**Background**

Pilots who film indoors and close to people fly small camera drones with shrouded rotors. Our dealers want a ready-built one: a ducted FPV quadcopter for smooth video at close range. Pilots already own the packs and the video unit, so it must take both. We make small metal and plastic goods. We cannot work carbon laminate, and we cannot mould polycarbonate walls under 1 mm.

**Goals**

- 20,000 a year.
- Factory cost under 55 USD, without video unit and battery.
- 5.4 minutes (0.09 h) of flight a charge, at a mean 60 W from 11.1 V.
- Full thrust at least 2.5 times the flying weight.
- Camera tilt set by hand, from level to at least 30 degrees up.
- Rotor shake kept out of the picture.
- Battery changed without tools.

**Constraints**

- At most 150 mm long and wide, loose battery lead not counted.
- At most 150 g in flight, all included.
- A flat wall or hand that meets the craft from the side must not reach a blade.
- A crash load of 60 N, up or down at one motor, must leave no permanent bend.
- Indoors and dry weather outdoors, 0 to 40 °C, including damp storage.
- Battery: three-cell stick pack, 0.55 Ah, 6.1 Wh, 67 x 19.6 x 15.9 mm, 41 g, XT30 socket.
- Video unit, 9 g in all: a 30 x 30 mm board with M2 holes on a 25.5 mm square; a camera 12.4 x 13.4 mm with a 9.5 mm barrel; an aerial with a 4 mm neck.
- The board gives off 5 W and may reach 100 °C on the bench in still air. What surrounds it must keep its shape.
- The board's outline and sockets change about once a year, the camera's do not. A new board must not call for new hard tooling.

---

**What four small rotors must lift**

I start from the mass. The pack takes 41 g and the video unit 9 g, and I plan on 120 g in flight. That is 1.18 N, or 0.29 N for each rotor in hover.

The 150 mm limit sets the rotors. Two ducts stand side by side, so each may be 75 mm across its lip. A 2.5 inch propeller with 1.35 mm of tip gap and 4.3 mm of wall and lip comes to 74.8 mm. That leaves 0.4 mm over the whole craft, and it lengthens the arms. A 2 inch propeller has a smaller disc and needs about a tenth more power for the same lift. I take 2.2 inches, 55.9 mm, in a 58.6 mm bore. With the motors on a 93.7 mm diagonal, the craft measures 133.5 mm each way.

The motor is an 1104 outrunner at 7,200 rpm/V. That gives 60 / (2π x 7,200) = 1.33 mN m for each ampere: 6 mN m lasting at 4.5 A, and 12 mN m at 9 A. I estimate 1 to 1.6 N of thrust at the peak. At the poorer end, hover needs 12 x 0.29 / 1 = 3.5 mN m, well inside the lasting torque.

**Motors under the plate**

With the propellers above the motors, thrust would pull each one off its shaft. I hang the motors under a central plate instead. Thrust now pushes the hub against a flange on the shaft, the shaft's shoulder against the lower bearing, and the bearing against a shoulder in the motor base. Thrust no longer works against the propeller's press fit. The plate lies 9.6 mm over the ducts, so air can enter from the sides.

Could the guard itself carry the motors? The crash load bends an arm with 60 x 15 = 900 N mm at its narrow end. Damp nylon at 40 MPa would need an arm 3.8 mm wide and 6 mm deep, and it would still be less than half as stiff as 2 mm of aluminium. So the plate is metal. Its arms are 3.8 mm wide and 2 mm thick: 6 x 900 / (3.8 x 2²) = 355 MPa, even before the side braces help. 7075-T6 yields at about 500 MPa. A 1.5 mm plate would see 630 MPa and bend. At 20,000 a year, and with the cost aim, I pierce and blank it in a progressive die rather than mill it. The die needs sound webs, so the side bays stop 1.7 mm short of the nearest motor screw holes.

**The guard holds the pack too**

A strap on the roof would put the pack's centre about 34 mm above the rotors and cover the vents over the hot video board. A slot below puts it about 12 mm under them. I mould the slot in one piece with the four rings, which saves parts and screws. The pack slides in from behind, under two rails, until it meets a stop 25 mm ahead of the middle. A foam pad under it is squeezed 2 mm and grips with about 18 N.

PA6 suits the guard's thin rings, which have to bend in a knock. The mould parts at the lips, and a forked slide forms the undersides of the rails. Four posts carry the control board on grommets, and the same posts take the plate's screws.

The propellers are PA6 as well, because we can't mould polycarbonate this thin. Their blades go from 0.9 mm thick at half radius to 0.7 mm at the tip. At 48,000 rpm one blade pulls 0.00019 kg x 0.0136 m x 5,027² = 65 N. Nylon swells when damp, so the 1.44 mm bore starts tight on the 1.5 mm shaft, over a rolled knurl.

**A motor with 0.2 mm of air**

The base and the bell cap are turned from 7075-T6, each with its critical diameters cut in one chucking, because rotor and stator run 0.2 mm apart. A steel yoke pressed on the cap closes the magnetic circuit round twelve bought magnets. The shaft is headed from stainless 420, hardened and ground. The laminations are stamped and lock together in the die. Bearings (1.5 x 4 x 2 mm), clips, magnets and screws are bought.

**Keeping shake and heat out of the picture**

The gyro board has its grommets. The canopy, with video board and camera, floats 0.7 mm over the plate on four silicone dampers. Screwing it down would be simpler, but would lead rotor shake straight to the lens.

A moulded canopy would need a new tool with each new video board. I print it instead, roof down, and accept the printer time. It is ASA, which keeps its shape to 95 °C; I estimate 80 °C at the roof on the bench. Five slots over the board let heat out.

The camera sits in a moulded PC-ABS cradle between the canopy's two cheeks. A servo would add mass and wiring for something set before take-off, so the cradle turns on two pins and four screws clamp it. The screws run in arc slots whose ends limit the tilt to 0 and 35 degrees.

**Leads, assembly and service**

Each motor's three leads run under its arm and are soldered into holes in the board. Plugs small enough to fit there are rated at 1 A in their catalogue. Hover alone takes up to 3.5 / 1.33 = 2.6 A, and a plug that burns out drops the craft on whoever is below. The 18 AWG battery leads are tied to the plate, so a tug doesn't reach the solder. The video harness is about 70 mm long and lies in a loop, so the canopy can lie beside the frame while it is plugged in.

The motors are screwed to the plate. The plate is then turned over, the board is laid on it on its grommets, and the motor and battery leads are soldered from the board's underside. The pad goes into the guard, then the plate and board go on its posts together. The canopy is set on top and its dampers' tails are pulled through from below. The propellers come last, with a pin through the plate's relief hole backing up the shaft so that the bearings take no pressing load.

**Check against the brief**

- Length and width: met, 133.5 mm of 150 mm.
- Mass: met, 120 g by estimate against 150 g; the spread of 115 to 130 g also holds.
- Flight time: to be tested. 60 W for 0.09 h takes 5.4 of the pack's 6.1 Wh, but the 60 W is itself an estimate.
- Thrust: to be tested. 4 x 1 N / 1.18 N = 3.4 at the low end of my estimate.
- Crash load: to be tested; 355 MPa against about 500, before any stress peak at the corners.
- Side contact: met. The propellers lie at heights of 22.3 to about 27 mm, wholly within the rings' 21.8 to 27.4 mm. Top and bottom are open, so a finger can still get in there. That hazard stays open; the buyer must say whether the ducts need grilles, which aren't in the model yet.
- Tilt: met, 0 to 35 degrees against 30, by hand, once the four clamp screws are eased with a screwdriver.
- Shake in the picture: to be tested, after the arms are stiffened (see below).
- Battery change without tools: met; the pack slides out by hand from its 18 N grip.
- Heat on the bench, damp, and flight at 0 and 40 °C: to be tested.
- New video board without hard tooling: met; the canopy that fits it is printed.
- Cost: not costed. The stamped plate and the one-piece guard serve it. Parts, printing and labour are to be summed against 55 USD before release.
- 20,000 a year: not shown; the canopy's print time and the number of printers must be worked out.
- Fit of pack and video unit: met on the brief's sizes, with a 20 mm slot for 19.6 mm, and seats for 25.5, 9.5 and 4 mm.

Some weak spots remain. The plate weighs about 13 g, where carbon would be about half. An arm should ring near 370 Hz, which a rotor meets at 22,000 rpm, close to my estimate of hover speed (48,000 x √(0.29 / 1.6) = 20,000 rpm). Each bell is therefore balanced, and this is the first thing to measure. Balancing doesn't shift the resonance, though: the arms must be made wider or thicker until they ring clear of hover speed. The blades are thicker than I would like for efficiency. With soldered leads, changing a motor takes an iron and lifting the plate. The centre of mass lies about 2 mm behind the middle, so the rear motors work a little harder.

design.py (build123d, millimetres) builds the pieces and their assembly, and ends with product, the parts list, where each made piece names the folder of its shop programs. Its other words: bodies: what moves as one, the first standing still; joins: how the copies of a body hold; joints: a tree, each at 0 in the pose drawn; holds_by: the pair that keeps a setting, or hand, or load; flexible: thin and springy; stops: copies that meet at the end of a range; cables: drawn only; order: each copy with the way it comes from, and how far; show: about six seconds of the product at work; comes_out: pulls right out; in_place: wound, tied or threaded where it sits; yearly: how many are made in a year; spec: the ratings, loads, sizes and flows of such a product; drives: what moves each axis; tools: tool points with their payload; balances: it walks, flies, swims or balances; tolerances: datums, sizes and fits that matter, by piece. Part 1 of 2:

FILE: design.py
"""Ducted cinewhoop FPV quadcopter, 2.2 inch pusher. The nose points to -y, +x is the craft's left."""

from math import cos, radians, sin, sqrt, tan

from build123d import *


# ---- Airframe
MOTOR_DIAGONAL = 93.7
ARM = MOTOR_DIAGONAL / sqrt(8)  # x and y of each rotor
PLATE_Z, PLATE_T = 37, 2
PLATE_TOP = PLATE_Z + PLATE_T
M2, M2_PITCH, TAPPING_PITCH, M2_CLEAR, M2_PILOT = 2, 0.4, 0.63, 2.2, 1.6
LEAD_IN, EDGE = 0.3, 0.15  # chamfers at fits, and on thin walls
MOTOR_PCD, MOTOR_TWIST, RELIEF_D = 9, 5, 3.5  # motor face: 4 x M2 on a 9 mm circle
PAD_CORNER, PAD_R = 8.4, 2.7
BRACE_IN, BRACE_OUT = 35, 37.9
PLATE_END, PLATE_SIDE = 26, 19.5
STACK_PITCH = 26  # whoop board pattern, 26 x 26, on the diagonals
STACK_R = STACK_PITCH / sqrt(2)
STACK = [(STACK_R, 0), (0, STACK_R), (-STACK_R, 0), (0, -STACK_R)]
FRONT_DAMPER, REAR_DAMPER = (11.3, -21), (12.6, 21.3)
DAMPERS = [(side * x, y) for x, y in (FRONT_DAMPER, REAR_DAMPER) for side in (-1, 1)]
TIE_AT, TIE_SPAN, TIE_W, TIE_T, LEAD_D = (-4.7, 23), 5.8, 1.8, 0.9, 2.3  # strain relief of the battery leads
TIE_HOLES = [(TIE_AT[0] + side * TIE_SPAN / 2, TIE_AT[1]) for side in (-1, 1)]
# Outlines are rows of (x, y, corner radius).
BAY_END = 25.8
PLATE_BAY = [(BRACE_IN, BAY_END, 1.4), (29.9, BAY_END, 3), (PLATE_SIDE, 15.4, 4), (PLATE_SIDE, 4.6, 5)]
PLATE_BAY_TIP = (21.6, 0, 5)
PLATE_VENT = [(16, 12, 2), (15.6, 18, 1.4), (7.5, 16.2, 1.4), (13, 9, 1.4)]
PLATE_WINDOW = [(0, 16, 2), (-9.5, 7, 2), (-9.5, -7, 2), (0, -16, 2), (9.5, -7, 2), (9.5, 7, 2)]

# ---- Guard
DUCT_R, DUCT_WALL_R, LIP_R = 29.3, 31.6, 33.6
DUCT_Z, THROAT_Z, LIP_Z, DUCT_TOP = 21.8, 23.4, 26.3, 27.4
BRIDGE_AT, BRIDGE_T, BRIDGE_ARC = 54.3, 1.5, 32
DECK_TOP, DECK_T, DECK_END = 26.5, 1.4, 42.5
POST_D, POST_CORE_D, POST_TOP, SPIGOT_D = 6.4, 3.8, 30.6, 4
SLOT_W, SLOT_TOP, HOLDER_T, HOLDER_BEND = 20, 21, 1.6, 0.8  # battery slot, 20 wide
STRAP_Y, STRAP_W, SPINE_W, SHUT_OFF = 8, 3.6, 17, 3
RAIL_X, RAIL_W, RAIL_END, RAIL_RAMP = 5.5, 1.8, 20.4, 3  # two rails are the slot's roof
STOP_Y, STOP_W, STOP_T, STOP_DROP = -25, 8.2, 2.4, 9  # the pack is pushed home against this stop

# ---- Motor 1104, 7200 rpm/V, 9 teeth and 12 magnets; heights are from its mounting face, downward
FOOT_T, FOOT_R, FOOT_BAY_R = 2, 1.8, 2.2
TUBE_D, TUBE_COLLAR_D, TUBE_BORE = 5, 5.6, 3.5
BEARING_D, BEARING_W, BEARING_RACE_D, BEARING_SUNK = 4, 2, 2.3, 0.1  # 681XZZ
BEARING_SEAT_D = BEARING_D - 0.01  # a light press fit
UNDERCUT_W, UNDERCUT = 0.5, 0.05  # at the shoulders of the lower bearing and of the stator
TEETH, STATOR_D, STATOR_TOP, LAMINATIONS, LAMINATION_T = 9, 11, -3.4, 20, 0.2
STATOR_H = LAMINATIONS * LAMINATION_T
TUBE_END = STATOR_TOP - STATOR_H
TOOTH_W, TOOTH_ROOT_R, SHOE_R, SHOE_W = 1.1, 3.1, 5, 2.9
LOCKS, LOCK_R, LOCK_D, LOCK_H = 3, 2.95, 0.5, 0.1  # half-sheared pegs lock each sheet to the next, tooth over tooth
COAT_T = 0.1  # epoxy in the slots and on both ends of the stack
COIL_TURNS = [(3.25, 0.45), (3.65, 0.6), (4.05, 0.6), (4.45, 0.6)]  # radius and build along a tooth: eleven turns in two layers
COIL_PITCH = 0.4
LEAD_R, LEAD_Z, LEAD_PITCH, MOTOR_LEAD_D = 7, -1.3, 1.05, 1
BELL_D, YOKE_BORE, YOKE_TOP, YOKE_H = 14.2, 13.1, -3.1, 5.3
YOKE_END = YOKE_TOP - YOKE_H
MAGNETS, MAGNET_W, MAGNET_H, AIR_GAP = 12, 2.6, 4, 0.2
GLUE_GAP, YOKE_GRIP = 0.04, 0.04  # on the diameter
YOKE_CHAMFER = 0.25  # leads the spigot in and clears the radius at its root
COMB_H, POCKET_W = 0.8, MAGNET_W + 0.06  # twelve teeth on the cap's spigot space the magnets
PUTTY_R, PUTTY_ARC, PUTTY_H = 5.5, 25, 0.7  # each bell is balanced to G6.3, 0.003 g mm; the dab's place and size vary
CAP_SPIGOT_H, CAP_SPIGOT_BORE, CAP_T, CAP_BOSS_D, CAP_BOSS_H = 1.1, 11.9, 0.8, 4.4, 0.7
CAP_WINDOWS, CAP_WINDOW_R, CAP_WINDOW_W, CAP_WINDOW_ARC = 5, 4.2, 2.4, 24
CAP_END, CAP_CHAMFER, MAGNET_Z = YOKE_END - CAP_T - CAP_BOSS_H, 0.2, YOKE_END + CAP_SPIGOT_H
SHAFT_D, SEAT_D, SEAT_GRIP, FLANGE_D, FLANGE_T = 1.5, 2, 0.02, 3, 0.4
SHIM_D, SHIM_T, CLIP_D, CLIP_T, GROOVE_D, SHAFT_TOP = 2.3, 0.2, 3, 0.3, 1.2, 1.5  # DIN 6799 groove; the shim is picked for 0.05 of end play
GROOVE_Z, GROOVE_W = SHIM_T - BEARING_SUNK, CLIP_T + 0.04

# ---- Propeller, 2.2 x 1.8 inch
PROP_D, BLADES, HUB_D, HUB_H = 55.9, 3, 5.4, 4.4
PROP_BORE, PROP_BORE_BAND = 1.44, [-0.035, 0.03]  # stays tight on the 1.5 mm shaft when the nylon is damp and warm
PROP_Z = CAP_END - FLANGE_T - HUB_H  # the hub's underside, from the motor's mounting face
SHAFT_END = PROP_Z + 0.1
SHAFT_KNURL = 2.2  # length of the straight knurl that the propeller is pressed over
# radius, trailing edge y and z, leading edge y and z, greatest thickness; at 48000 rpm a blade pulls 65 N and its root bears about 25 MPa
BLADE = [(1.3, -1.6, 1.1, 1.8, 3.1, 3.2), (3.6, -1.3, 0.9, 3, 3.6, 2.2), (6.4, -1, 0.7, 5.2, 4, 1.6), (10, -1.1, 0.6, 7.1, 4.2, 1.2),
         (14, -1.7, 0.6, 7.3, 4.2, 0.9), (19, -2.8, 0.8, 5.4, 3.8, 0.8), (24, -4.2, 1.1, 2.4, 3.1, 0.75), (28.4, -5.7, 1.3, -0.5, 2.7, 0.7)]
AEROFOIL = {0: 0, 0.08: 0.55, 0.25: 0.85, 0.5: 0.97, 0.7: 1, 0.88: 0.9, 1: 0.6}  # share of the chord from the trailing edge: share of the thickness over the edge's
BLADE_EDGE, BLADE_NOSE, CAMBER = 0.5, 0.28, 0.045
CHORD = list(AEROFOIL)

# name, x, y, turn of the motor's base, hand (1: anticlockwise from above), angle of the first blade
ROTORS = [("front right", -ARM, -ARM, MOTOR_TWIST, 1, 278), ("front left", ARM, -ARM, 90 - MOTOR_TWIST, -1, 256),
          ("rear left", ARM, ARM, 180 + MOTOR_TWIST, 1, 294), ("rear right", -ARM, ARM, 270 - MOTOR_TWIST, -1, 262)]

# ---- Flight controller; its own axes lie on the craft's diagonals
BOARD_W, BOARD_T, BOARD_Z, BOARD_TURN = 36, 1.2, 31.9, 45
BOARD_CORNER, BOARD_HOLE_D, GROMMET_D, GROMMET_SQUEEZE = 7.4, 5, 6.2, 0.4
MOTOR_PAD_IN, MOTOR_PAD_OFF, MOTOR_PAD_PITCH, MOTOR_PAD_HOLE = 15.5, 6.5, 2, 0.8  # row of holes that each motor's leads are soldered into
# for each rotor: the way that its edge of the board faces, and the side of the edge on which its holes lie
MOTOR_PADS = [(180, -1), (270, 1), (0, -1), (90, 1)]
PLUG_GRIP = 0.04
VIDEO_SOCKET_AT, VIDEO_PINS, VIDEO_PITCH = (9, 3.6), 6, 1  # JST SH
USB_SOCKET_AT = (14.6, 6.4)  # JST SH, under the board: it opens over the rear left duct, and its lead passes under the damper's tail
BATTERY_PADS, BATTERY_PAD_HOLE = [(4.2, 16), (7.6, 16)], 1.4  # plus, minus
CAPACITOR_AT, CAPACITOR_TURN, CAPACITOR_PITCH, CAPACITOR_HOLE = (4.6, 4.6), 225, 2.5, 0.8
CAPACITOR_D, CAPACITOR_L, CAPACITOR_UNDER = 6.3, 11, 1.2
AERIAL_PAD = (-16.4, -7.6)

# ---- Canopy
ROOF_TOP, ROOF_T, CANOPY_Z = 50.7, 2, 39.7
ROOF_UNDER = ROOF_TOP - ROOF_T
ROOF_X, BLOCK_X, CANOPY_BACK, CANOPY_FRONT = 15.6, 17.3, 26, -27.3
BAY_X, CHEEK_T, CHEEK_LEAD_IN = 7, 2.5, 0.4  # camera bay, 14 wide
CHEEK_X = BAY_X + CHEEK_T
FRONT_EDGE = [(CHEEK_X + 0.8, CANOPY_FRONT, 0), (BLOCK_X, -21.6, 1), (BLOCK_X, -13.2, 0.6), (ROOF_X, -12, 0)]
REAR_EDGE = [(ROOF_X, 18, 0), (BLOCK_X, 19.6, 1), (BLOCK_X, 22, 1), (14, CANOPY_BACK, 1)]
REAR_WINDOW = [(6, 16, 1), (9.6, 19, 0.6), (7, 24, 0.6)]
EYE = [(2.4, -20.7, 0.3), (7, -23.2, 0.4), (12.6, -18, 1), (13, -15.2, 0.8), (9.4, -14.4, 1)]
NOSE = [(-1.7, -23.4, 0.2), (0, -25.2, 0.2), (1.7, -23.4, 0.2)]
MOUTH_Y, MOUTH_W, CROSSBAR_Y = -27.6, 0.9, -29.4
VENTS, VENT_PITCH, VENT_L, VENT_W = 5, 4, 18.4, 1.2
CHEEK = [(-27, ROOF_TOP, 0), (-44.8, ROOF_TOP, 2), (-49, 44.4, 5), (-49, 32.6, 4), (-43.5, 28.1, 6), (-32, 28.1, 6), (CANOPY_FRONT, 32, 3), (CANOPY_FRONT, CANOPY_Z, 0), (-27, CANOPY_Z, 0)]
ANTENNA_Y, ANTENNA_SEAT_D, ANTENNA_SOCKET_D, ANTENNA_SOCKET_Z = 29.4, 4, 7, 46.7  # 4 mm antenna socket
ANTENNA_FOOT_D, ANTENNA_FOOT_H, ANTENNA_D, ANTENNA_H = 5.5, 8.6, 3.6, 27
ANTENNA_BEAD, ANTENNA_BEAD_H = 0.35, 1.2  # snaps through the socket
DAMPER_BALL_D, DAMPER_BALL_H, DAMPER_FOOT_D, DAMPER_NECK_D, DAMPER_BORE = 5, 4.4, 4.4, 3, 1.6
DAMPER_HEAD_D, DAMPER_HEAD_H, DAMPER_TIP_D, DAMPER_TAIL_D, DAMPER_TAIL_L = 4, 1.8, 2, 2.7, 4
SHELF_Z = PLATE_TOP + DAMPER_BALL_H

# ---- Video unit and camera; the camera looks along its own -y, about the tilt axis
VIDEO_HOLES, VIDEO_W, VIDEO_T, VIDEO_Z = 25.5, 30, 1, 44.7  # 25.5 x 25.5 pattern, M2
VIDEO_SCREWS = [(x * VIDEO_HOLES / 2, y * VIDEO_HOLES / 2) for x in (-1, 1) for y in (-1, 1)]
VIDEO_GROMMET_Z, VIDEO_GROMMET_D, VIDEO_HOLE_D, NUT_DRIVER_D = 43.2, 4.4, 3, 8.3
VIDEO_PORT = (4.4, VIDEO_W / 2, VIDEO_Z - 1.45)  # mouth of its JST SH socket
LOOP_Y, LOOP_R = -6, 5.5  # service loop of the harness
TILT_Y, TILT_Z, TILT, TILT_RANGE = -39, 38.2, 15, (0, 35)
CLAMP_R, CLAMP_HEAD_D, CLAMP_SUNK, PIVOT_D, PIVOT_L, PIVOT_SUNK, PIVOT_GRIP = 7.3, 3.9, 0.7, 2, 4, 0.5, 0.01
KNURLS, KNURL_H = 12, 0.06
CRADLE_X, CRADLE_H, CRADLE_BACK, CRADLE_FRONT, CRADLE_NOSE, CRADLE_NOSE_D = BAY_X - 0.2, 9.1, 2.4, -4, -6, 12.6
CHANNEL_X, CHANNEL_H, PILOT_DEPTH = 3.3, 7.4, 4.6
BARREL_D, CAMERA_W, CAMERA_H, CAMERA_BODY_L = 9.5, 12.4, 13.4, 1
LENS_RINGS = [(8.2, 0.25), (7.1, 0.6), (6, 1.2)]  # diameter and depth of the steps round the lens
RIBS, RIB_L, RIB_R, RIB_CRUSH = 12, 7.8, 0.5, 0.08

# ---- Battery and its plug
BATTERY_W, BATTERY_L = 19.6, 67  # 3S 550 mAh stick pack, 15.9 high
BATTERY_Y = STOP_Y + BATTERY_L / 2
PAD_T, PAD_SQUEEZE, PAD_L, PAD_RAMP = 5.5, 2, 19.6, 6  # it grips the pack with 18 N, and one that is 1 thinner with 7 N
BATTERY_Z = HOLDER_T + PAD_T - PAD_SQUEEZE
BALANCE_W, BALANCE_H, BALANCE_L, BALANCE_PITCH, BALANCE_PINS = 12.3, 5.7, 7.75, 2.5, 4  # JST XH
XT30_W, XT30_H, XT30_L, XT30_PITCH = 10.2, 5.2, 9.4, 5
PLUG_PLACE = Pos(-0.2, 70.4, 31.4) * Rot(0, 0, 4) * Rot(-6, 0, 0) * Rot(0, 26, 0)

ON_FLOOR = (Align.CENTER, Align.CENTER, Align.MIN)
HANGING = (Align.CENTER, Align.CENTER, Align.MAX)


def polar(r, angle, x=0, y=0):
    return x + r * cos(radians(angle)), y + r * sin(radians(angle))


def flipped(rows, x=-1, y=1):
    """The mirror image of a run of corners, in the order in which an outline goes on."""
    return [(x * a, y * b, r) for a, b, r in reversed(rows)]


def outline(rows):
    """A flat face through corners (x, y, radius)."""
    with BuildSketch() as sketch:
        with BuildLine():
            Polyline([row[:2] for row in rows], close=True)
        make_face()
        for x, y, r in rows:
            if r:
                fillet(sketch.vertices().sort_by_distance((x, y, 0))[0], r)
    face = sketch.face()
    return face if face.normal_at().Z > 0 else -face


def half_section(points):
    """A face for revolving about z, through points (radius, z)."""
    return Plane.XZ * Face(Wire.make_polygon(points))


# ---------------------------------------------------------------- Airframe
def plate_corners():
    quarter = [(BRACE_OUT, 29.7, 6), (*polar(PAD_CORNER, MOTOR_TWIST, ARM, ARM), PAD_R), (*polar(PAD_CORNER, 90 + MOTOR_TWIST, ARM, ARM), PAD_R),
               (25.8, 33.6, PAD_R), (26.2, 27.5, 5), (20.4, 21.7, 2.5), (13.6, PLATE_END, 4)]
    half = quarter + flipped(quarter)
    return half + flipped(half, 1, -1)


def plate_openings():
    """The corners of the window, the four vents and the two bays."""
    bay = PLATE_BAY + [PLATE_BAY_TIP] + flipped(PLATE_BAY, 1, -1)
    return [PLATE_WINDOW, *(flipped(PLATE_VENT, x, y) for x in (-1, 1) for y in (-1, 1)), bay, flipped(bay)]


def plate_holes():
    """Diameter: centres."""
    motor_screws = [polar(MOTOR_PCD / 2, turn + 90 * k, x, y) for _, x, y, turn, *_ in ROTORS for k in range(4)]
    return {M2_CLEAR: motor_screws + STACK + TIE_HOLES, DAMPER_NECK_D: DAMPERS, RELIEF_D: [row[1:3] for row in ROTORS]}


def make_main_plate():
    with BuildPart() as plate:
        with BuildSketch():
            add(outline(plate_corners()))
            add([outline(rows) for rows in plate_openings()], mode=Mode.SUBTRACT)
            for d, centres in plate_holes().items():
                with Locations(*centres):
                    Circle(d / 2, mode=Mode.SUBTRACT)
        extrude(amount=PLATE_T)
    return plate.part


def duct_ring():
    """One ring: a bell mouth over a short throat, and a lip that stands out over the wall."""
    crest = LIP_R - 1
    with BuildPart() as ring:
        with BuildSketch(Plane.XZ):
            with BuildLine():
                Polyline((LIP_R, LIP_Z + 0.4), (LIP_R, LIP_Z - 0.3), (DUCT_WALL_R, LIP_Z - 1.7), (DUCT_WALL_R - 0.1, DUCT_Z), (DUCT_R, DUCT_Z), (DUCT_R + 0.04, THROAT_Z))
                Spline((DUCT_R + 0.04, THROAT_Z), (DUCT_R + 1.05, DUCT_TOP - 1.2), (crest, DUCT_TOP), tangents=[(0.03, 1), (1, 0)])
                TangentArc((crest, DUCT_TOP), (LIP_R, LIP_Z + 0.4), tangent=(1, 0))
            make_face()
        revolve(axis=Axis.Z)
    return ring.part


def duct_bridge():
    """The concave wall that joins two rings on the +x side; it runs out in their walls, under the lips."""
    inset, wall = BRIDGE_AT - ARM, DUCT_WALL_R - 0.15
    r = (ARM ** 2 + inset ** 2 - wall ** 2) / (2 * (wall - inset))
    back = BRIDGE_AT - BRIDGE_T
    with BuildPart() as bridge:
        with BuildSketch(Plane.XZ):
            Polygon((back, DECK_TOP), (back + 0.1, DUCT_Z), (BRIDGE_AT - 0.1, DUCT_Z), (BRIDGE_AT, DECK_TOP), align=None)
        revolve(axis=Axis((BRIDGE_AT + r, 0, 0), (0, 0, 1)), revolution_arc=BRIDGE_ARC)
        mirror(about=Plane.XZ)
        with Locations((ARM, ARM, DUCT_Z), (ARM, -ARM, DUCT_Z)):
            Cylinder(DUCT_WALL_R - 0.5, 4 * DUCT_TOP, mode=Mode.SUBTRACT)
    return bridge.part


def strap_width(z):
    return STRAP_W + 2 * z * tan(radians(SHUT_OFF))


def holder_well():
    """The room over the battery holder's floor, open through the deck."""
    with BuildPart() as well:
        for y, foot, top in [(side * STRAP_Y, SLOT_W, SLOT_W + 0.5) for side in (-1, 1)] + [(0, SPINE_W + 1, SPINE_W + 3.6)]:
            for z, w in ((HOLDER_T, foot), (DUCT_TOP + 1, top)):
                with BuildSketch(Plane.XY.offset(z)), Locations((0, y)):
                    Rectangle(w, strap_width(z) if y else 2 * STRAP_Y)
            loft(ruled=True)
        fillet([e for e in well.edges().group_by(Axis.Z)[0] if abs(e.center().X) > SLOT_W / 2 - 0.1], HOLDER_BEND)
    return well.part


def holder_rail():
    """A rib under the deck, from a front ring to a rear one, with a ramp at each end."""
    flat = RAIL_END - RAIL_RAMP
    side = [(flat, SLOT_TOP, 0), (RAIL_END, DUCT_Z, 0), (RAIL_END, THROAT_Z, 0), (flat, DECK_TOP, 0)]
    with BuildPart() as rail:
        extrude(Plane.YZ * outline(side + flipped(side)), amount=RAIL_W / 2, both=True)
    return rail.part


def make_guard():
    ring, bridge, well, rail = duct_ring(), duct_bridge(), holder_well(), holder_rail()
    with BuildPart() as guard:
        with BuildSketch(Plane.XY.offset(DECK_TOP)):
            Rectangle(2 * DECK_END, 2 * DECK_END)
            with GridLocations(2 * ARM, 2 * ARM, 2, 2):
                Circle(DUCT_WALL_R - 0.3, mode=Mode.SUBTRACT)
            with PolarLocations(DECK_END, 4):
                Circle(0.8, mode=Mode.SUBTRACT)
        extrude(amount=-DECK_T)
        with GridLocations(2 * ARM, 2 * ARM, 2, 2):
            add(ring)
        with PolarLocations(0, 4):
            add(bridge)
        # battery holder: two straps and a spine, the rails over them and the stop ahead
        for y in (-STRAP_Y, STRAP_Y):
            for z, w in ((0, SLOT_W + 2 * HOLDER_T), (DECK_TOP - 0.2, SLOT_W + 2 * HOLDER_T + 0.6)):
                with BuildSketch(Plane.XY.offset(z)), Locations((0, y)):
                    Rectangle(w, strap_width(z))
            loft(ruled=True)
        fillet(guard.edges().group_by(Axis.Z)[0].filter_by(Axis.Y), HOLDER_BEND + HOLDER_T)
        Box(SPINE_W, 2 * STRAP_Y, HOLDER_T, align=ON_FLOOR)
        add(well, mode=Mode.SUBTRACT)
        with GridLocations(2 * RAIL_X, 0, 2, 1):
            add(rail)
        for z, lean in ((DECK_TOP - DECK_T, 0), (SLOT_TOP - STOP_DROP, 0.12)):
            with BuildSketch(Plane.XY.offset(z)), Locations((0, STOP_Y - STOP_T / 2)):
                RectangleRounded(STOP_W - 2 * lean, STOP_T - 2 * lean, 0.8)
        loft(ruled=True)
        # posts: the shoulder carries the board's grommet, the spigot the plate
        foot = DECK_TOP - DECK_T
        for x, y in STACK:
            with Locations((x, y, LIP_Z)):
                Cone(POST_D / 2, POST_D / 2 - 0.07, POST_TOP - LIP_Z, align=ON_FLOOR)
                Cone(POST_D / 2 - 0.1, POST_D / 2, LIP_Z - foot, align=HANGING)
            with Locations((x, y, POST_TOP)):
                Cone(SPIGOT_D / 2, SPIGOT_D / 2 - 0.07, PLATE_Z - POST_TOP, align=ON_FLOOR)
            with Locations((x, y, foot)):
                Cone(POST_CORE_D / 2, POST_CORE_D / 2 - 0.15, POST_TOP - 1.3 - foot, align=ON_FLOOR, mode=Mode.SUBTRACT)
            with Locations((x, y, PLATE_Z)):
                Cylinder(M2_PILOT / 2, PLATE_Z - LIP_Z, align=HANGING, mode=Mode.SUBTRACT)
                Cone(M2_PILOT / 2, M2_PILOT / 2 + 0.3, 0.3, align=HANGING, mode=Mode.SUBTRACT)
    return guard.part


# ---------------------------------------------------------------- Motor
def foot_outline():
    """Four lobes round the screws, with bays between them for air and the leads."""
    r, reach = MOTOR_PCD / 2, FOOT_R + FOOT_BAY_R
    bay = r * cos(radians(45)) + sqrt(reach ** 2 - (r * sin(radians(45))) ** 2)
    touch = Vector(r, 0) + (Vector(polar(bay, 45)) - Vector(r, 0)) * (FOOT_R / reach)
    with BuildSketch() as foot:
        with BuildLine():
            for k in range(4):
                a, b, c = (p.rotate(Axis.Z, 90 * k) for p in (Vector(touch.X, -touch.Y), touch, Vector(touch.Y, touch.X)))
                ThreePointArc(a, polar(r + FOOT_R, 90 * k), b)
                ThreePointArc(b, polar(bay - FOOT_BAY_R, 90 * k + 45), c)
        make_face()
    return foot.face()


def make_motor_base():
    tube, seat, bore = TUBE_D / 2, BEARING_SEAT_D / 2, TUBE_BORE / 2
    upper, lower = -BEARING_SUNK - BEARING_W, TUBE_END + BEARING_W
    with BuildPart() as base:
        extrude(foot_outline(), amount=-FOOT_T)
        revolve(half_section([(0, -FOOT_T), (TUBE_COLLAR_D / 2, -FOOT_T), (TUBE_COLLAR_D / 2, STATOR_TOP), (tube, STATOR_TOP), (tube, TUBE_END + EDGE), (tube - EDGE, TUBE_END), (0, TUBE_END)]))
        revolve(half_section([(0, 0), (seat + LEAD_IN, 0), (seat, -LEAD_IN), (seat, upper), (bore, upper), (bore, lower), (seat, lower), (seat, TUBE_END + EDGE), (seat + EDGE, TUBE_END), (0, TUBE_END)]), mode=Mode.SUBTRACT)
        for z, inner, outer in ((lower, bore, seat + UNDERCUT), (STATOR_TOP, tube - UNDERCUT, tube)):
            revolve(half_section([(inner, z - UNDERCUT_W), (outer, z - UNDERCUT_W), (outer, z), (inner, z)]), mode=Mode.SUBTRACT)
        with PolarLocations(MOTOR_PCD / 2, 4):
            Cylinder(M2 / 2, FOOT_T, align=HANGING, mode=Mode.SUBTRACT)
    return base.part


def slot_corners():
    """The slot that follows the tooth on +x, running out past the rim."""
    flank = [(sqrt(TOOTH_ROOT_R ** 2 - TOOTH_W ** 2 / 4), TOOTH_W / 2, 0.2), (SHOE_R, TOOTH_W / 2, 0.15), (SHOE_R, SHOE_W / 2, 0), (STATOR_D / 2 + 0.3, SHOE_W / 2, 0)]
    return flank + [(*tuple(Vector(x, y).rotate(Axis.Z, 360 / TEETH))[:2], r) for x, y, r in flipped(flank, 1, -1)]


def make_stator_lamination():
    slot = outline(slot_corners())
    with BuildPart() as lamination:
        with BuildSketch():
            Circle(STATOR_D / 2)
            Circle((TUBE_D + GLUE_GAP) / 2, mode=Mode.SUBTRACT)
            with PolarLocations(0, TEETH):
                add(slot, mode=Mode.SUBTRACT)
        extrude(amount=LAMINATION_T)
        with PolarLocations(LOCK_R, LOCKS):
            Cylinder(LOCK_D / 2, LOCK_H, align=HANGING)
        with Locations((0, 0, LAMINATION_T)), PolarLocations(LOCK_R, LOCKS):
            Cylinder(LOCK_D / 2, LOCK_H, align=HANGING, mode=Mode.SUBTRACT)
    return lamination.part


def make_stator_coat():
    """Slot insulation; the bore, the seat on the collar and the faces of the shoes stay bare."""
    slot = outline(slot_corners())
    lined = offset(slot, -COAT_T)
    with BuildPart() as coat:
        with BuildSketch(Plane.XY.offset(TUBE_END - COAT_T)):
            Circle(STATOR_D / 2)
            Circle(TUBE_COLLAR_D / 2 + COAT_T, mode=Mode.SUBTRACT)
            with PolarLocations(0, TEETH):
                add(lined, mode=Mode.SUBTRACT)
        extrude(amount=STATOR_H + 2 * COAT_T)
        with BuildSketch(Plane.XY.offset(TUBE_END)):
            Circle(STATOR_D / 2 + COAT_T)
            with PolarLocations(0, TEETH):
                add(slot, mode=Mode.SUBTRACT)
        extrude(amount=STATOR_H, mode=Mode.SUBTRACT)
        with Locations((0, 0, TUBE_END)), PolarLocations(LOCK_R, LOCKS):
            Cylinder(LOCK_D / 2, LOCK_H, align=HANGING, mode=Mode.SUBTRACT)
    return coat.part


def make_stator_winding():
    middle, top, core_w, core_h = STATOR_TOP - STATOR_H / 2, STATOR_TOP + COAT_T, TOOTH_W + 2 * COAT_T, STATOR_H + 2 * COAT_T
    with BuildPart() as coil:
        for r, build in COIL_TURNS:
            with BuildSketch(Plane.YZ.offset(r).shift_origin((r, 0, middle))):
                RectangleRounded(core_w + 2 * build, core_h + 2 * build, build + 0.2)
                Rectangle(core_w, core_h, mode=Mode.SUBTRACT)
            extrude(amount=COIL_PITCH)
    with BuildPart() as winding:
        with PolarLocations(0, TEETH):
            add(coil.part)
        # crossovers between the coils, and the three tails that the leads are soldered to
        revolve(half_section([(3, top + 0.1), (3.5, top + 0.1), (3.5, top + 0.4), (3, top + 0.4)]))
        with BuildSketch(Plane.XZ.rotated((0, 0, 45))):
            Polygon((4.3, top + 0.5), (4.8, top + 0.5), (5.4, LEAD_Z - 0.3), (LEAD_R, LEAD_Z - 0.3), (LEAD_R, LEAD_Z + 0.3), (4.9, LEAD_Z + 0.3), align=None)
        extrude(amount=LEAD_PITCH + 0.2, both=True)
    return winding.part


def make_bearing_outer_ring():
    r, inner = BEARING_D / 2, BEARING_RACE_D / 2 + 0.03
    with BuildPart() as ring:
        revolve(half_section([(inner, 0.15), (r - 0.4, 0.15), (r - 0.4, 0), (r - 0.1, 0), (r, 0.1), (r, BEARING_W - 0.1), (r - 0.1, BEARING_W), (r - 0.4, BEARING_W), (r - 0.4, BEARING_W - 0.15), (inner, BEARING_W - 0.15)]))
    return ring.part


def sleeve(d, bore, h):
    with BuildPart() as ring:
        Cylinder(d / 2, h, align=ON_FLOOR)
        Hole(bore / 2)
    return ring.part


def make_bearing_inner_ring():
    return sleeve(BEARING_RACE_D, SHAFT_D, BEARING_W)


def make_shim():
    return sleeve(SHIM_D, SHAFT_D + 0.05, SHIM_T)


def make_shaft_clip():
    with BuildPart() as clip:
        with BuildSketch():
            Circle(CLIP_D / 2)
            Circle(GROOVE_D / 2, mode=Mode.SUBTRACT)
            Polygon((0, -0.5), (CLIP_D, -1.2), (CLIP_D, 1.2), (0, 0.5), align=None, mode=Mode.SUBTRACT)
        extrude(amount=CLIP_T)
    return clip.part


def make_motor_shaft():
    r, seat, flange = SHAFT_D / 2, (SEAT_D + SEAT_GRIP) / 2, CAP_END - FLANGE_T
    with BuildPart() as shaft:
        revolve(half_section([(0, SHAFT_END), (r - 0.2, SHAFT_END), (r, SHAFT_END + LEAD_IN), (r, flange), (FLANGE_D / 2, flange), (FLANGE_D / 2, CAP_END), (seat, CAP_END),
                              (seat, TUBE_END - LEAD_IN), (seat - 0.08, TUBE_END), (r, TUBE_END), (r, GROOVE_Z), (GROOVE_D / 2, GROOVE_Z), (GROOVE_D / 2, GROOVE_Z + GROOVE_W),
                              (r, GROOVE_Z + GROOVE_W), (r, SHAFT_TOP - LEAD_IN), (r - 0.2, SHAFT_TOP), (0, SHAFT_TOP)]))
    return shaft.part


def cap_window():
    with BuildSketch() as window:
        with BuildLine(mode=Mode.PRIVATE) as middle:
            CenterArc((0, 0), CAP_WINDOW_R, -CAP_WINDOW_ARC / 2, CAP_WINDOW_ARC)
        SlotArc(middle.edge(), CAP_WINDOW_W)
    return window.face()


def make_bell_cap():
    r, spigot, top, under = BELL_D / 2, (YOKE_BORE + YOKE_GRIP) / 2, MAGNET_Z + COMB_H, YOKE_END - CAP_T
    window = cap_window()
    with BuildPart() as cap:
        revolve(half_section([(SEAT_D / 2, CAP_END + CAP_CHAMFER), (SEAT_D / 2 + CAP_CHAMFER, CAP_END), (CAP_BOSS_D / 2, CAP_END), (CAP_BOSS_D / 2, under), (r - LEAD_IN, under), (r, under + LEAD_IN), (r, YOKE_END), (spigot, YOKE_END),
                              (spigot, top - LEAD_IN), (spigot - LEAD_IN, top), (CAP_SPIGOT_BORE / 2, top), (CAP_SPIGOT_BORE / 2, YOKE_END), (SEAT_D / 2, YOKE_END)]))
        with BuildSketch(Plane.XY.offset(under)), PolarLocations(0, CAP_WINDOWS):
            add(window)
        extrude(amount=CAP_T, mode=Mode.SUBTRACT)
        with BuildSketch(Plane.XY.offset(MAGNET_Z)), PolarLocations(CAP_SPIGOT_BORE / 2, MAGNETS):
            Rectangle(BELL_D - CAP_SPIGOT_BORE, POCKET_W)
        extrude(amount=COMB_H, mode=Mode.SUBTRACT)
    return cap.part


def make_yoke():
    r, bore = BELL_D / 2, YOKE_BORE / 2
    with BuildPart() as yoke:
        revolve(half_section([(bore, YOKE_END + YOKE_CHAMFER), (bore + YOKE_CHAMFER, YOKE_END), (r, YOKE_END), (r, YOKE_TOP - EDGE), (r - EDGE, YOKE_TOP), (bore + EDGE, YOKE_TOP), (bore, YOKE_TOP - EDGE)]))
    return yoke.part


def make_magnet():
    """An arc with parallel sides; north-in and south-in magnets take turns round the bell."""
    with BuildPart() as magnet:
        with BuildSketch(Plane.XY.offset(MAGNET_Z)):
            Circle((YOKE_BORE - GLUE_GAP) / 2)
            Circle(STATOR_D / 2 + AIR_GAP, mode=Mode.SUBTRACT)
            Rectangle(BELL_D, MAGNET_W, align=(Align.MIN, Align.CENTER), mode=Mode.INTERSECT)
        extrude(amount=MAGNET_H)
    return magnet.part


def make_balancing_putty():
    with BuildPart() as putty:
        revolve(half_section([(PUTTY_R, YOKE_END), (CAP_SPIGOT_BORE / 2, YOKE_END), (CAP_SPIGOT_BORE / 2, YOKE_END + PUTTY_H), (PUTTY_R, YOKE_END + PUTTY_H / 2)]), revolution_arc=PUTTY_ARC)
    return putty.part


# ---------------------------------------------------------------- Propeller
def camber_point(station, t, hand, lift=0.0):
    """A point of a blade's section, t of the way from the trailing to the leading edge, lift above the camber line."""
    r, y0, z0, y1, z1, _ = station
    chord = y1 - y0 - 2 * BLADE_NOSE
    return Vector(r, hand * (y0 + BLADE_NOSE + chord * t), z0 + (z1 - z0) * t + 4 * CAMBER * chord * t * (1 - t) + lift)


def blade_section(station, hand):
    tail, nose = (camber_point(station, t, hand) + Vector(0, way * hand * BLADE_NOSE) for t, way in ((0, -0.5), (1, 1)))
    half = {t: (BLADE_EDGE + (station[-1] - BLADE_EDGE) * share) / 2 for t, share in AEROFOIL.items()}
    upper, lower = ([camber_point(station, t, hand, side * half[t]) for t in CHORD] for side in (1, -1))
    return Face(Wire([Edge.make_spline(upper, parameters=CHORD), Edge.make_three_point_arc(upper[-1], nose, lower[-1]),
                      Edge.make_spline(lower[::-1], parameters=[1 - t for t in CHORD[::-1]]), Edge.make_three_point_arc(lower[0], tail, upper[0])]))


def propeller(hand):
    sections = [blade_section(station, hand) for station in BLADE]
    with BuildPart() as blade:
        loft(sections)
        Cylinder(PROP_D / 2, 4 * HUB_H, mode=Mode.INTERSECT)
    with BuildPart() as prop:
        Cylinder(HUB_D / 2, HUB_H, align=ON_FLOOR)
        with PolarLocations(0, BLADES):
            add(blade.part)
        with Locations((0, 0, HUB_H)):
            CounterSinkHole(PROP_BORE / 2, PROP_BORE / 2 + 0.3)  # press fit over the 1.5 mm shaft's knurl
    return prop.part


def make_propeller_ccw():
    return propeller(1)


def make_propeller_cw():
    return propeller(-1)


# ---------------------------------------------------------------- Flight controller
def board_outline():
    half = BOARD_W / 2
    with BuildSketch() as board:
        Rectangle(BOARD_W, BOARD_W)
        chamfer(board.vertices(), BOARD_CORNER)
        with GridLocations(STACK_PITCH, STACK_PITCH, 2, 2):
            Circle(BOARD_HOLE_D / 2, mode=Mode.SUBTRACT)  # open notches: the grommets go in from the corners
        fillet([v for v in board.vertices() if max(abs(v.X), abs(v.Y)) < half - 0.1], 0.4)
    return board.face()


def capacitor_pins():
    return [polar(CAPACITOR_PITCH / 2, CAPACITOR_TURN + side * 90, *CAPACITOR_AT) for side in (-1, 1)]


def motor_pad(k, j):
    """The hole for one of a motor's three leads, on the board's own axes."""
    edge, side = MOTOR_PADS[k]
    return tuple((Rot(0, 0, edge) * Pos(MOTOR_PAD_IN, side * MOTOR_PAD_OFF + j * MOTOR_PAD_PITCH, 0)).position)


def make_flight_controller():
    with BuildPart() as board:
        extrude(board_outline(), amount=BOARD_T)
        with Locations(*BATTERY_PADS):
            Hole(BATTERY_PAD_HOLE / 2)
        with Locations(*capacitor_pins()):
            Hole(CAPACITOR_HOLE / 2)
        with Locations(*[motor_pad(k, j) for k in range(4) for j in (-1, 0, 1)]):
            Hole(MOTOR_PAD_HOLE / 2)
    return board.part


def grommet(d, groove_d, bore, h, groove_z, groove_h):
    r, groove = d / 2, groove_d / 2
    with BuildPart() as rubber:
        revolve(half_section([(bore / 2, 0), (r - 0.3, 0), (r, 0.3), (r, groove_z), (groove, groove_z), (groove, groove_z + groove_h), (r, groove_z + groove_h), (r, h - 0.5), (r - 0.5, h), (bore / 2, h)]))
    return rubber.part


def make_board_grommet():
    return grommet(GROMMET_D, BOARD_HOLE_D, SPIGOT_D, PLATE_Z - POST_TOP + GROMMET_SQUEEZE, BOARD_Z - POST_TOP, BOARD_T)


def make_video_socket():
    with BuildPart() as socket:
        Box(2.9, 8, 4.25, align=ON_FLOOR)
        with Locations((0.15, 0, 1.25)):
            Box(1.9, 7, 3, align=ON_FLOOR, mode=Mode.SUBTRACT)  # off centre, so that the plug goes in one way
    return socket.part


def make_video_plug():
    with BuildPart() as plug:
        Box(1.9, 7 + PLUG_GRIP, 3, align=ON_FLOOR)
        with Locations((-0.15, 0, 3)):
            Box(2.6, 8, 1.4, align=ON_FLOOR)
    return plug.part


def make_capacitor():
    """It lies under the board, in the battery holder's well; the origin is between its leads on the board's underside."""
    start, axis = 1.6, -CAPACITOR_UNDER - CAPACITOR_D / 2
    with BuildPart() as capacitor:
        with Locations((start + CAPACITOR_L / 2, 0, axis)):
            Cylinder(CAPACITOR_D / 2, CAPACITOR_L, rotation=(0, 90, 0))
        fillet(capacitor.edges().filter_by(GeomType.CIRCLE), 0.5)
        for y in (-CAPACITOR_PITCH / 2, CAPACITOR_PITCH / 2):
            with BuildLine():
                FilletPolyline((0, y, BOARD_T), (0, y, axis), (start + 0.5, y, axis), radius=0.8)
            with BuildSketch(Plane((0, y, BOARD_T))):
                Circle(0.3)
            sweep()
    return capacitor.part


# ---------------------------------------------------------------- Canopy
def clamp_slot(width, start):
    """The arc in a cheek (y, z about the tilt axis) that one clamp screw runs in."""
    with BuildSketch() as slot:
        with BuildLine(mode=Mode.PRIVATE) as middle:
            CenterArc((0, 0), CLAMP_R, start - TILT_RANGE[1], TILT_RANGE[1] - TILT_RANGE[0])
        SlotArc(middle.edge(), width)
    return slot.face()


def cheek():
    """The left one; the chamfer leads the cradle in."""
    with BuildPart() as plate:
        extrude(Plane.YZ.offset(BAY_X) * outline(CHEEK), amount=CHEEK_T)
        chamfer([e for e in plate.faces().sort_by(Axis.X)[0].edges() if e.center().Y < CANOPY_FRONT + 0.1 and e.length > 1], CHEEK_LEAD_IN)
    return plate.part


def make_canopy():
    # In still air the video unit runs up to its own limit of about 100 C and the roof to 80 C; in flight the roof stays near 65 C.
    side = [(CHEEK_X, CROSSBAR_Y, 0), (CHEEK_X, CANOPY_FRONT, 0)] + FRONT_EDGE + REAR_EDGE
    front_block = [(BAY_X, CANOPY_FRONT, 0)] + FRONT_EDGE[:2] + [(BLOCK_X, -14.6, 0), (ROOF_X, -14.6, 0), (9.4, -15.7, 0), (BAY_X, -18, 0)]  # inner faces
    rear_block = [(9.6, 16.6, 0), (14.4, 16.6, 0)] + REAR_EDGE
    left = cheek()
    with BuildPart() as canopy:
        extrude(Pos(0, 0, ROOF_UNDER) * outline(side + flipped(side)), amount=ROOF_T)
        with BuildSketch(Plane.XY.offset(CANOPY_Z)):
            add([outline(front_block), outline(flipped(front_block)), outline(rear_block + flipped(rear_block))])
            add(outline([(9.6, 16, 0), (9.6, 19, 0)] + REAR_WINDOW[2:] + flipped([(9.6, 16, 0), (9.6, 19, 0)] + REAR_WINDOW[2:])), mode=Mode.SUBTRACT)
        extrude(amount=ROOF_UNDER - CANOPY_Z)
        add(left)
        mirror(left, about=Plane.YZ)
        with Locations([(x, y, ROOF_UNDER) for x, y in VIDEO_SCREWS]):
            Cylinder(NUT_DRIVER_D / 2, ROOF_UNDER - CANOPY_Z, align=HANGING, mode=Mode.SUBTRACT)  # room for a nut driver
        # antenna socket, and the notch for its lead and the cable tie
        with Locations((0, ANTENNA_Y, ROOF_TOP)):
            Cylinder(ANTENNA_SOCKET_D / 2, ROOF_TOP - ANTENNA_SOCKET_Z, align=HANGING)
            with Locations((0, -2.5)):
                Box(5, 3, ROOF_TOP - ANTENNA_SOCKET_Z, align=HANGING)
            CounterSinkHole(ANTENNA_SEAT_D / 2, ANTENNA_SEAT_D / 2 + 0.3)
        with Locations((0, CANOPY_BACK - 2, CANOPY_Z)):
            Box(17.6, 5, 3.6, align=ON_FLOOR, mode=Mode.SUBTRACT)
        # openings of the roof
        with BuildSketch(Plane.XY.offset(ROOF_TOP)):
            add([outline(REAR_WINDOW + flipped(REAR_WINDOW)), outline(NOSE)])
            with GridLocations(0, VENT_PITCH, 1, VENTS):
                SlotOverall(VENT_L, VENT_W)
            with Locations((0, MOUTH_Y)):
                Rectangle(2 * BAY_X, MOUTH_W)
            with Locations(*VIDEO_SCREWS):
                Circle(M2_CLEAR / 2)
        extrude(amount=-ROOF_T, mode=Mode.SUBTRACT)
        with BuildSketch(Plane.XY.offset(ROOF_TOP)):
            add([outline(EYE), outline(flipped(EYE))])
        extrude(amount=SHELF_Z + PLATE_T - ROOF_TOP, mode=Mode.SUBTRACT)
        # each damper: a pocket for its ball, a shelf, and a room for its head, open so that it is seen to be seated
        for x, y in DAMPERS:
            with Locations((x, y, SHELF_Z)):
                Cylinder(DAMPER_BALL_D / 2 + 0.3, SHELF_Z - CANOPY_Z, align=HANGING, mode=Mode.SUBTRACT)
                Cylinder(DAMPER_NECK_D / 2, PLATE_T, align=ON_FLOOR, mode=Mode.SUBTRACT)
                Cone(DAMPER_NECK_D / 2 + LEAD_IN, DAMPER_NECK_D / 2, 2 * LEAD_IN, align=ON_FLOOR, mode=Mode.SUBTRACT)
            with BuildSketch(Plane.XY.offset(SHELF_Z + PLATE_T)):
                if y < 0:
                    SlotCenterPoint((0.88 * x, y), (x, y), DAMPER_HEAD_D + 0.6)
                else:
                    with Locations((x, y)):
                        Circle(DAMPER_HEAD_D / 2 + 0.3)
                        Rectangle(DAMPER_TIP_D, DAMPER_BALL_D, align=(Align.CENTER, Align.MAX))
            extrude(amount=ROOF_UNDER - SHELF_Z - PLATE_T, mode=Mode.SUBTRACT)
        # camera tilt: a pivot hole and two sunk arcs in each cheek
        tilt = Plane.YZ.shift_origin((0, TILT_Y, TILT_Z))
        with BuildSketch(tilt):
            Circle(M2_CLEAR / 2)
            add([clamp_slot(M2_CLEAR, start) for start in (90, 270)])
        extrude(amount=CHEEK_X, both=True, mode=Mode.SUBTRACT)
        for x in (CHEEK_X - CLAMP_SUNK, -CHEEK_X):
            with BuildSketch(tilt.offset(x)):
                add([clamp_slot(CLAMP_HEAD_D, start) for start in (90, 270)])
            extrude(amount=CLAMP_SUNK, mode=Mode.SUBTRACT)
    return canopy.part


def make_damper():
    """A pin in its bore stretches the closed head through the canopy's shelf; the tail then pulls the other head through the plate. The origin is the middle of the ball."""
    neck, ball, foot, head, tail, bore = DAMPER_NECK_D / 2, DAMPER_BALL_H / 2, DAMPER_FOOT_D / 2, DAMPER_HEAD_D / 2, DAMPER_TAIL_D / 2, DAMPER_BORE / 2
    catch = ball + PLATE_T
    tip, end = catch + DAMPER_HEAD_H, catch + DAMPER_HEAD_H + DAMPER_TAIL_L
    barb = [(foot, ball), (neck, ball), (neck, catch), (head, catch), (head, catch + 0.5)]
    with BuildPart() as damper:
        with BuildSketch(Plane.XZ):
            with BuildLine():
                ThreePointArc((foot, -ball), (DAMPER_BALL_D / 2, 0), (foot, ball))
                ThreePointArc((bore, 0.3 - ball), (bore + 0.5, 0), (bore, ball - 0.3))
                Polyline(barb + [(DAMPER_TIP_D / 2, tip), (0, tip), (0, tip - 1), (bore, tip - 1), (bore, ball - 0.3)])
                Polyline([(r, -z) for r, z in barb + [(tail, tip), (tail, end - 0.6), (tail - EDGE, end), (bore, end), (bore, ball - 0.3)]])
            make_face()
        revolve(axis=Axis.Z)
    return damper.part


def cradle_face(y, lean):
    """Four ears for the clamp screws, with a channel between them above and below."""
    corner = [(CRADLE_X, CRADLE_H - lean, 0), (CHANNEL_X + lean, CRADLE_H - lean, 0), (CHANNEL_X + lean - 0.3, CHANNEL_H - lean, 0)]
    half = corner + flipped(corner)
    return Plane.XZ.offset(-y) * outline(half + flipped(half, 1, -1))


def make_camera_cradle():
    with BuildPart() as cradle:
        loft([cradle_face(CRADLE_BACK, 0), cradle_face(CRADLE_FRONT, 0.15)], ruled=True)
        with BuildSketch(Plane.XZ.offset(-CRADLE_FRONT)):
            RectangleRounded(2 * CRADLE_X - 0.1, 2 * CHANNEL_H - 0.4, 3)
        with BuildSketch(Plane.XZ.offset(-CRADLE_NOSE)):
            Circle(CRADLE_NOSE_D / 2)
        loft()
        # two lugs over the camera's body keep it upright
        with Locations([(side * (CRADLE_X + CHANNEL_X) / 2, CRADLE_BACK, CAMERA_H / 2 + 0.05) for side in (-1, 1)]):
            Box(CRADLE_X - CHANNEL_X, CAMERA_BODY_L, CRADLE_H - CAMERA_H / 2 - 0.05, align=(Align.CENTER, Align.MIN, Align.MIN))
        # the bore clears the lens barrel; crush ribs grip it from end to end
        with Locations(Plane.XZ.offset(-CRADLE_BACK)):
            Cone(BARREL_D / 2 + 0.11, BARREL_D / 2 + 0.02, CRADLE_BACK - CRADLE_NOSE, align=ON_FLOOR, mode=Mode.SUBTRACT)
        with Locations(Plane.XZ.offset(-CRADLE_NOSE)), PolarLocations(BARREL_D / 2 - RIB_CRUSH + RIB_R, RIBS):
            Cone(RIB_R - 0.07, RIB_R, RIB_L, align=HANGING)
        # a pocket in the front of each ear
        with BuildSketch(Plane.XZ.offset(1.8)), GridLocations(CRADLE_X + CHANNEL_X, 2 * CRADLE_H - 0.6, 2, 2):
            RectangleRounded(1.4, 3, 0.6)
        extrude(amount=-CRADLE_NOSE, mode=Mode.SUBTRACT)
        for x in (CRADLE_X - PILOT_DEPTH, -CRADLE_X):
            with BuildSketch(Plane.YZ.offset(x)), GridLocations(0, 2 * CLAMP_R, 1, 2):
                Circle(M2_PILOT / 2)
            extrude(amount=PILOT_DEPTH, mode=Mode.SUBTRACT)
        with BuildSketch(Plane.YZ):
            Circle((PIVOT_D - PIVOT_GRIP) / 2)
        extrude(amount=CRADLE_X, both=True, mode=Mode.SUBTRACT)
    return cradle.part


def make_camera():
    front = CRADLE_NOSE + 0.3
    with BuildPart() as camera:
        with BuildSketch(Plane.XZ.offset(-CRADLE_BACK)):
            RectangleRounded(CAMERA_W, CAMERA_H, 0.8)
        extrude(amount=-CAMERA_BODY_L)
        with BuildSketch(Plane.XZ.offset(-CRADLE_BACK)):
            Circle(BARREL_D / 2)
        extrude(amount=CRADLE_BACK - front)
        chamfer(camera.edges().filter_by(GeomType.CIRCLE).sort_by(Axis.Y)[0], 0.4)
        for d, depth in LENS_RINGS:
            with BuildSketch(Plane.XZ.offset(-front)):
                Circle(d / 2)
            extrude(amount=-depth, mode=Mode.SUBTRACT)
    return camera.part

def make_camera_lens():
    with BuildPart() as lens:
        with BuildSketch():
            with BuildLine():
                Polyline((0, CRADLE_NOSE + 0.1), (0, CRADLE_NOSE + 1.5), (3, CRADLE_NOSE + 1.5), (3, CRADLE_NOSE + 0.8))
                TangentArc((0, CRADLE_NOSE + 0.1), (3, CRADLE_NOSE + 0.8), tangent=(1, 0))
            make_face()
        revolve(axis=Axis.Y)
    return lens.part


def make_camera_sensor_board():
    with BuildPart() as board:
        with BuildSketch(Plane.XZ.offset(-CRADLE_BACK - CAMERA_BODY_L)):
            RectangleRounded(CAMERA_W - 0.4, CAMERA_H, 0.8)
        extrude(amount=-1)
    return board.part


def make_camera_connector():
    with BuildPart() as cover:
        with Locations((0, CRADLE_BACK + CAMERA_BODY_L + 1, 0.5)):
            Box(9, 3.4, 9, align=(Align.CENTER, Align.MIN, Align.CENTER))
        chamfer(cover.edges().group_by(Axis.Y)[-1], 0.5)
    return cover.part


def make_video_transmitter():
    can = [(-8.6, -13.6, 1), (8.6, -13.6, 1), (13.6, -8.6, 1), (13.6, 8.6, 1), (8.6, 13.6, 1), (-8.6, 13.6, 1), (-13.6, 8.6, 1), (-13.6, -8.6, 1)]
    with BuildPart() as unit:
        with BuildSketch():
            RectangleRounded(VIDEO_W, VIDEO_W, 2.2)
            with Locations(*VIDEO_SCREWS):
                Circle(VIDEO_HOLE_D / 2, mode=Mode.SUBTRACT)
        extrude(amount=VIDEO_T)
        extrude(Pos(0, 0, VIDEO_T) * outline(can), amount=2)  # shield cans
        with Locations((0, -1)):
            Box(18, 16, 2.4, align=HANGING)
        with Locations((VIDEO_PORT[0], VIDEO_PORT[1] - 2.1)):
            Box(8, 4.2, 2.9, align=HANGING)  # harness socket
        with Locations((VIDEO_PORT[0], VIDEO_PORT[1] - 1.5, VIDEO_PORT[2] - VIDEO_Z - 0.15)):
            Box(7, 3, 1.9, mode=Mode.SUBTRACT)
        with Locations((-5, 13)):
            Cylinder(1.3, 2, align=HANGING)  # antenna socket
        with Locations((2, -13)):
            Box(8, 3, 1.8, align=HANGING)  # camera socket
        with Locations((-12.9, 0)):
            Box(4, 8.9, 3.1, align=HANGING)  # USB-C socket
    return unit.part


def make_video_grommet():
    return grommet(VIDEO_GROMMET_D, VIDEO_HOLE_D, M2, ROOF_UNDER - VIDEO_GROMMET_Z, VIDEO_Z - VIDEO_GROMMET_Z, VIDEO_T)


def make_video_antenna():
    foot, rod, seat = ANTENNA_FOOT_D / 2, ANTENNA_D / 2, ANTENNA_SEAT_D / 2
    end = ANTENNA_SOCKET_Z - ROOF_TOP
    with BuildPart() as antenna:
        revolve(half_section([(0, end - ANTENNA_BEAD_H), (seat - 0.4, end - ANTENNA_BEAD_H), (seat + ANTENNA_BEAD, end - 0.3), (seat + ANTENNA_BEAD, end), (seat, end), (seat, 0),
                              (foot - 0.15, 0), (foot, ANTENNA_FOOT_H), (rod, ANTENNA_FOOT_H + 2), (rod, ANTENNA_H),
                              (rod - 0.6, ANTENNA_H), (rod - 0.6, ANTENNA_H - 3), (0, ANTENNA_H - 3)]))
        fillet([e for e in antenna.edges().filter_by(GeomType.CIRCLE) if ANTENNA_FOOT_H - 1 < e.center().Z < ANTENNA_FOOT_H + 3], 2)
    return antenna.part


# ---------------------------------------------------------------- Supply
def make_battery():
    with BuildPart() as battery:
        Box(BATTERY_W, BATTERY_L, SLOT_TOP - BATTERY_Z, align=ON_FLOOR)
        fillet(battery.edges(), 1.5)
    return battery.part


def make_battery_pad():
    """The pack rides up the ramp at its rear."""
    end = PAD_L / 2
    with BuildPart() as pad:
        extrude(Plane.YZ * outline([(-end, 0, 0), (end, 0, 0), (end, PAD_T - PAD_SQUEEZE, 0), (end - PAD_RAMP, PAD_T, 4), (-end, PAD_T, 0)]), amount=SPINE_W / 2, both=True)
    return pad.part


def make_balance_plug():
    """JST XH: the wires enter at y = 0; the two ribs key it in the charger."""
    with BuildPart() as plug:
        Box(BALANCE_W - 1.6, BALANCE_L, BALANCE_H - 1.6, align=(Align.CENTER, Align.MIN, Align.MIN))
        Box(BALANCE_W, 1, BALANCE_H - 1, align=(Align.CENTER, Align.MIN, Align.MIN))
        with GridLocations((BALANCE_PINS - 1) * BALANCE_PITCH, 0, 2, 1):
            Box(0.8, BALANCE_L - 1.5, BALANCE_H, align=(Align.CENTER, Align.MIN, Align.MIN))
        with BuildSketch(Plane.XZ.offset(-BALANCE_L)), Locations((0, BALANCE_H / 3)), GridLocations(BALANCE_PITCH, 0, BALANCE_PINS, 1):
            Rectangle(1, 1)
        extrude(amount=4, mode=Mode.SUBTRACT)
    return plug.part


def make_cable_tie():
    """Drawn shut round the plate and the two leads; the origin is on the plate's underside."""
    with BuildPart() as tie:
        with BuildSketch(Plane.XZ), Locations((0, (PLATE_T - LEAD_D) / 2)):
            RectangleRounded(TIE_SPAN + TIE_T, PLATE_T + LEAD_D + 2 * TIE_T, TIE_T)
            Rectangle(TIE_SPAN - TIE_T, PLATE_T + LEAD_D, mode=Mode.SUBTRACT)
        extrude(amount=TIE_W / 2, both=True)
        with Locations((-1, 0, -LEAD_D - TIE_T / 2)):
            Box(3.4, 3.2, 2.6, align=HANGING)  # head
    return tie.part


def xt30_section(inset):
    """Two corners are cut, so that the plug goes in one way only."""
    x, z = XT30_W / 2 - inset, XT30_H / 2 - inset
    return Plane.XZ * outline([(-x, -z, 0.5), (x, -z, 1.5), (x, z, 1.5), (-x, z, 0.5)])


def make_battery_plug():
    """XT30: the wires enter at y = 0, the shroud opens to +y."""
    with BuildPart() as plug:
        extrude(xt30_section(0), amount=-XT30_L)
        extrude(Pos(0, XT30_L, 0) * xt30_section(0.6), amount=6, mode=Mode.SUBTRACT)
        with BuildSketch(Plane.XZ.offset(6 - XT30_L)), GridLocations(XT30_PITCH, 0, 2, 1):
            Circle(1)
        extrude(amount=-5)
    return plug.part


def make_battery_socket():
    """XT30 on the battery's lead: the wires enter at y = 0."""
    with BuildPart() as socket:
        extrude(xt30_section(0), amount=-5)
        extrude(xt30_section(0.65), amount=-XT30_L)
        with BuildSketch(Plane.XZ.offset(-XT30_L)), GridLocations(XT30_PITCH, 0, 2, 1):
            Circle(1)
        extrude(amount=5, mode=Mode.SUBTRACT)
    return socket.part


# ---------------------------------------------------------------- Fasteners
def screw(length, head_d, head_h, drive, point=0.25):
    """An M2 screw with a domed head; the origin is under the head."""
    r, flat = head_d / 2, head_d * 0.28
    with BuildPart() as part:
        with BuildSketch(Plane.XZ):
            with BuildLine():
                Polyline((flat, head_h), (0, head_h), (0, -length), (M2 / 2 - min(point, 0.8), -length), (M2 / 2, point - length), (M2 / 2, 0), (r, 0), (r, 0.3 * head_h))
                RadiusArc((flat, head_h), (r, 0.3 * head_h), r)
            make_face()
        revolve(axis=Axis.Z)
        with BuildSketch(Plane.XY.offset(head_h)):
            if drive == "socket":
                RegularPolygon(0.65, 6, major_radius=False)
            else:
                Rectangle(2.2, 0.5)
                Rectangle(0.5, 2.2)
        extrude(amount=-0.8 * head_h, mode=Mode.SUBTRACT)
    return part.part


def make_motor_screw():
    return screw(4, 3.5, 1.1, "socket")


def make_roof_screw():
    return screw(10, 3.7, 0.9, "cross")


def make_frame_screw():
    return screw(8, 3.5, 0.6, "cross", 1.6)  # the thin head passes under a USB-C plug in the video unit


def make_camera_screw():
    return screw(6, 3.5, 0.6, "cross", 1.6)


def make_roof_nut():
    with BuildPart() as nut:
        with BuildSketch():
            RegularPolygon(2, 6, major_radius=False)
            Circle(M2 / 2, mode=Mode.SUBTRACT)
        extrude(amount=1.6)
    return nut.part


def make_pivot_pin():
    with BuildPart() as pin:
        Cylinder(PIVOT_D / 2, PIVOT_L, align=ON_FLOOR)
        chamfer(pin.edges().filter_by(GeomType.CIRCLE), 0.2)
        # the knurl's ridges bite into the cradle
        with BuildSketch(Plane.XY.offset(0.4)), PolarLocations(PIVOT_D / 2 - 0.05, KNURLS):
            RegularPolygon(0.05 + KNURL_H, 4)
        extrude(amount=PIVOT_L / 2 - 0.7)
    return pin.part


# ---------------------------------------------------------------- Places
MOTORS = [Pos(x, y, PLATE_Z) * Rot(0, 0, turn) for _, x, y, turn, *_ in ROTORS]
PROPS = {hand: [Pos(x, y, PLATE_Z + PROP_Z) * Rot(0, 0, angle) for _, x, y, _, h, angle in ROTORS if h == hand] for hand in (1, -1)}
BEARINGS = [motor * Pos(0, 0, z) for motor in MOTORS for z in (-BEARING_SUNK - BEARING_W, TUBE_END)]
BOARD = Pos(0, 0, BOARD_Z) * Rot(0, 0, BOARD_TURN)
VIDEO_SOCKET = BOARD * Pos(*VIDEO_SOCKET_AT, BOARD_T)
VIDEO_PLUGS = [VIDEO_SOCKET * Pos(0.15, 0, 1.25), Pos(VIDEO_PORT) * Pos(0, -3, -0.15) * Rot(-90, 0, 0) * Rot(0, 0, 90)]
CAMERA = Pos(0, TILT_Y, TILT_Z) * Rot(-TILT, 0, 0)
BATTERY_END = BATTERY_Y + BATTERY_L / 2
BATTERY_SOCKET = Pos(-6, BATTERY_END + 19, XT30_H / 2)
BALANCE_PLUG = Pos(6.5, BATTERY_END + 12, 0)

if __name__ == "__main__":
    base, lamination, winding, shaft, cap, yoke, magnet = make_motor_base(), make_stator_lamination(), make_stator_winding(), make_motor_shaft(), make_bell_cap(), make_yoke(), make_magnet()
    coat, putty, outer_ring, inner_ring, shim, clip = make_stator_coat(), make_balancing_putty(), make_bearing_outer_ring(), make_bearing_inner_ring(), make_shim(), make_shaft_clip()
    ccw, cw, damper, board_grommet, video_grommet = make_propeller_ccw(), make_propeller_cw(), make_damper(), make_board_grommet(), make_video_grommet()
    video_plug = make_video_plug()
    motor_screw, frame_screw, roof_screw, roof_nut, camera_screw, pivot_pin = make_motor_screw(), make_frame_screw(), make_roof_screw(), make_roof_nut(), make_camera_screw(), make_pivot_pin()
    assembly = Compound(children=[
        Location() * make_guard(),  # Guard-1
        Pos(0, 0, PLATE_Z) * make_main_plate(),  # Main plate-1
        *[Pos(x, y, PLATE_TOP) * frame_screw for x, y in STACK],  # Frame screw
        *[motor * base for motor in MOTORS],  # Motor base
        *[motor * Rot(0, 0, 90 * k) * Pos(MOTOR_PCD / 2, 0, PLATE_T) * motor_screw for motor in MOTORS for k in range(4)],  # Motor screw
        *[motor * Pos(0, 0, STATOR_TOP - (k + 1) * LAMINATION_T) * lamination for motor in MOTORS for k in range(LAMINATIONS)],  # Stator lamination
        *[motor * coat for motor in MOTORS],  # Stator coat
        *[motor * winding for motor in MOTORS],  # Stator winding
        *[place * outer_ring for place in BEARINGS],  # Bearing outer ring
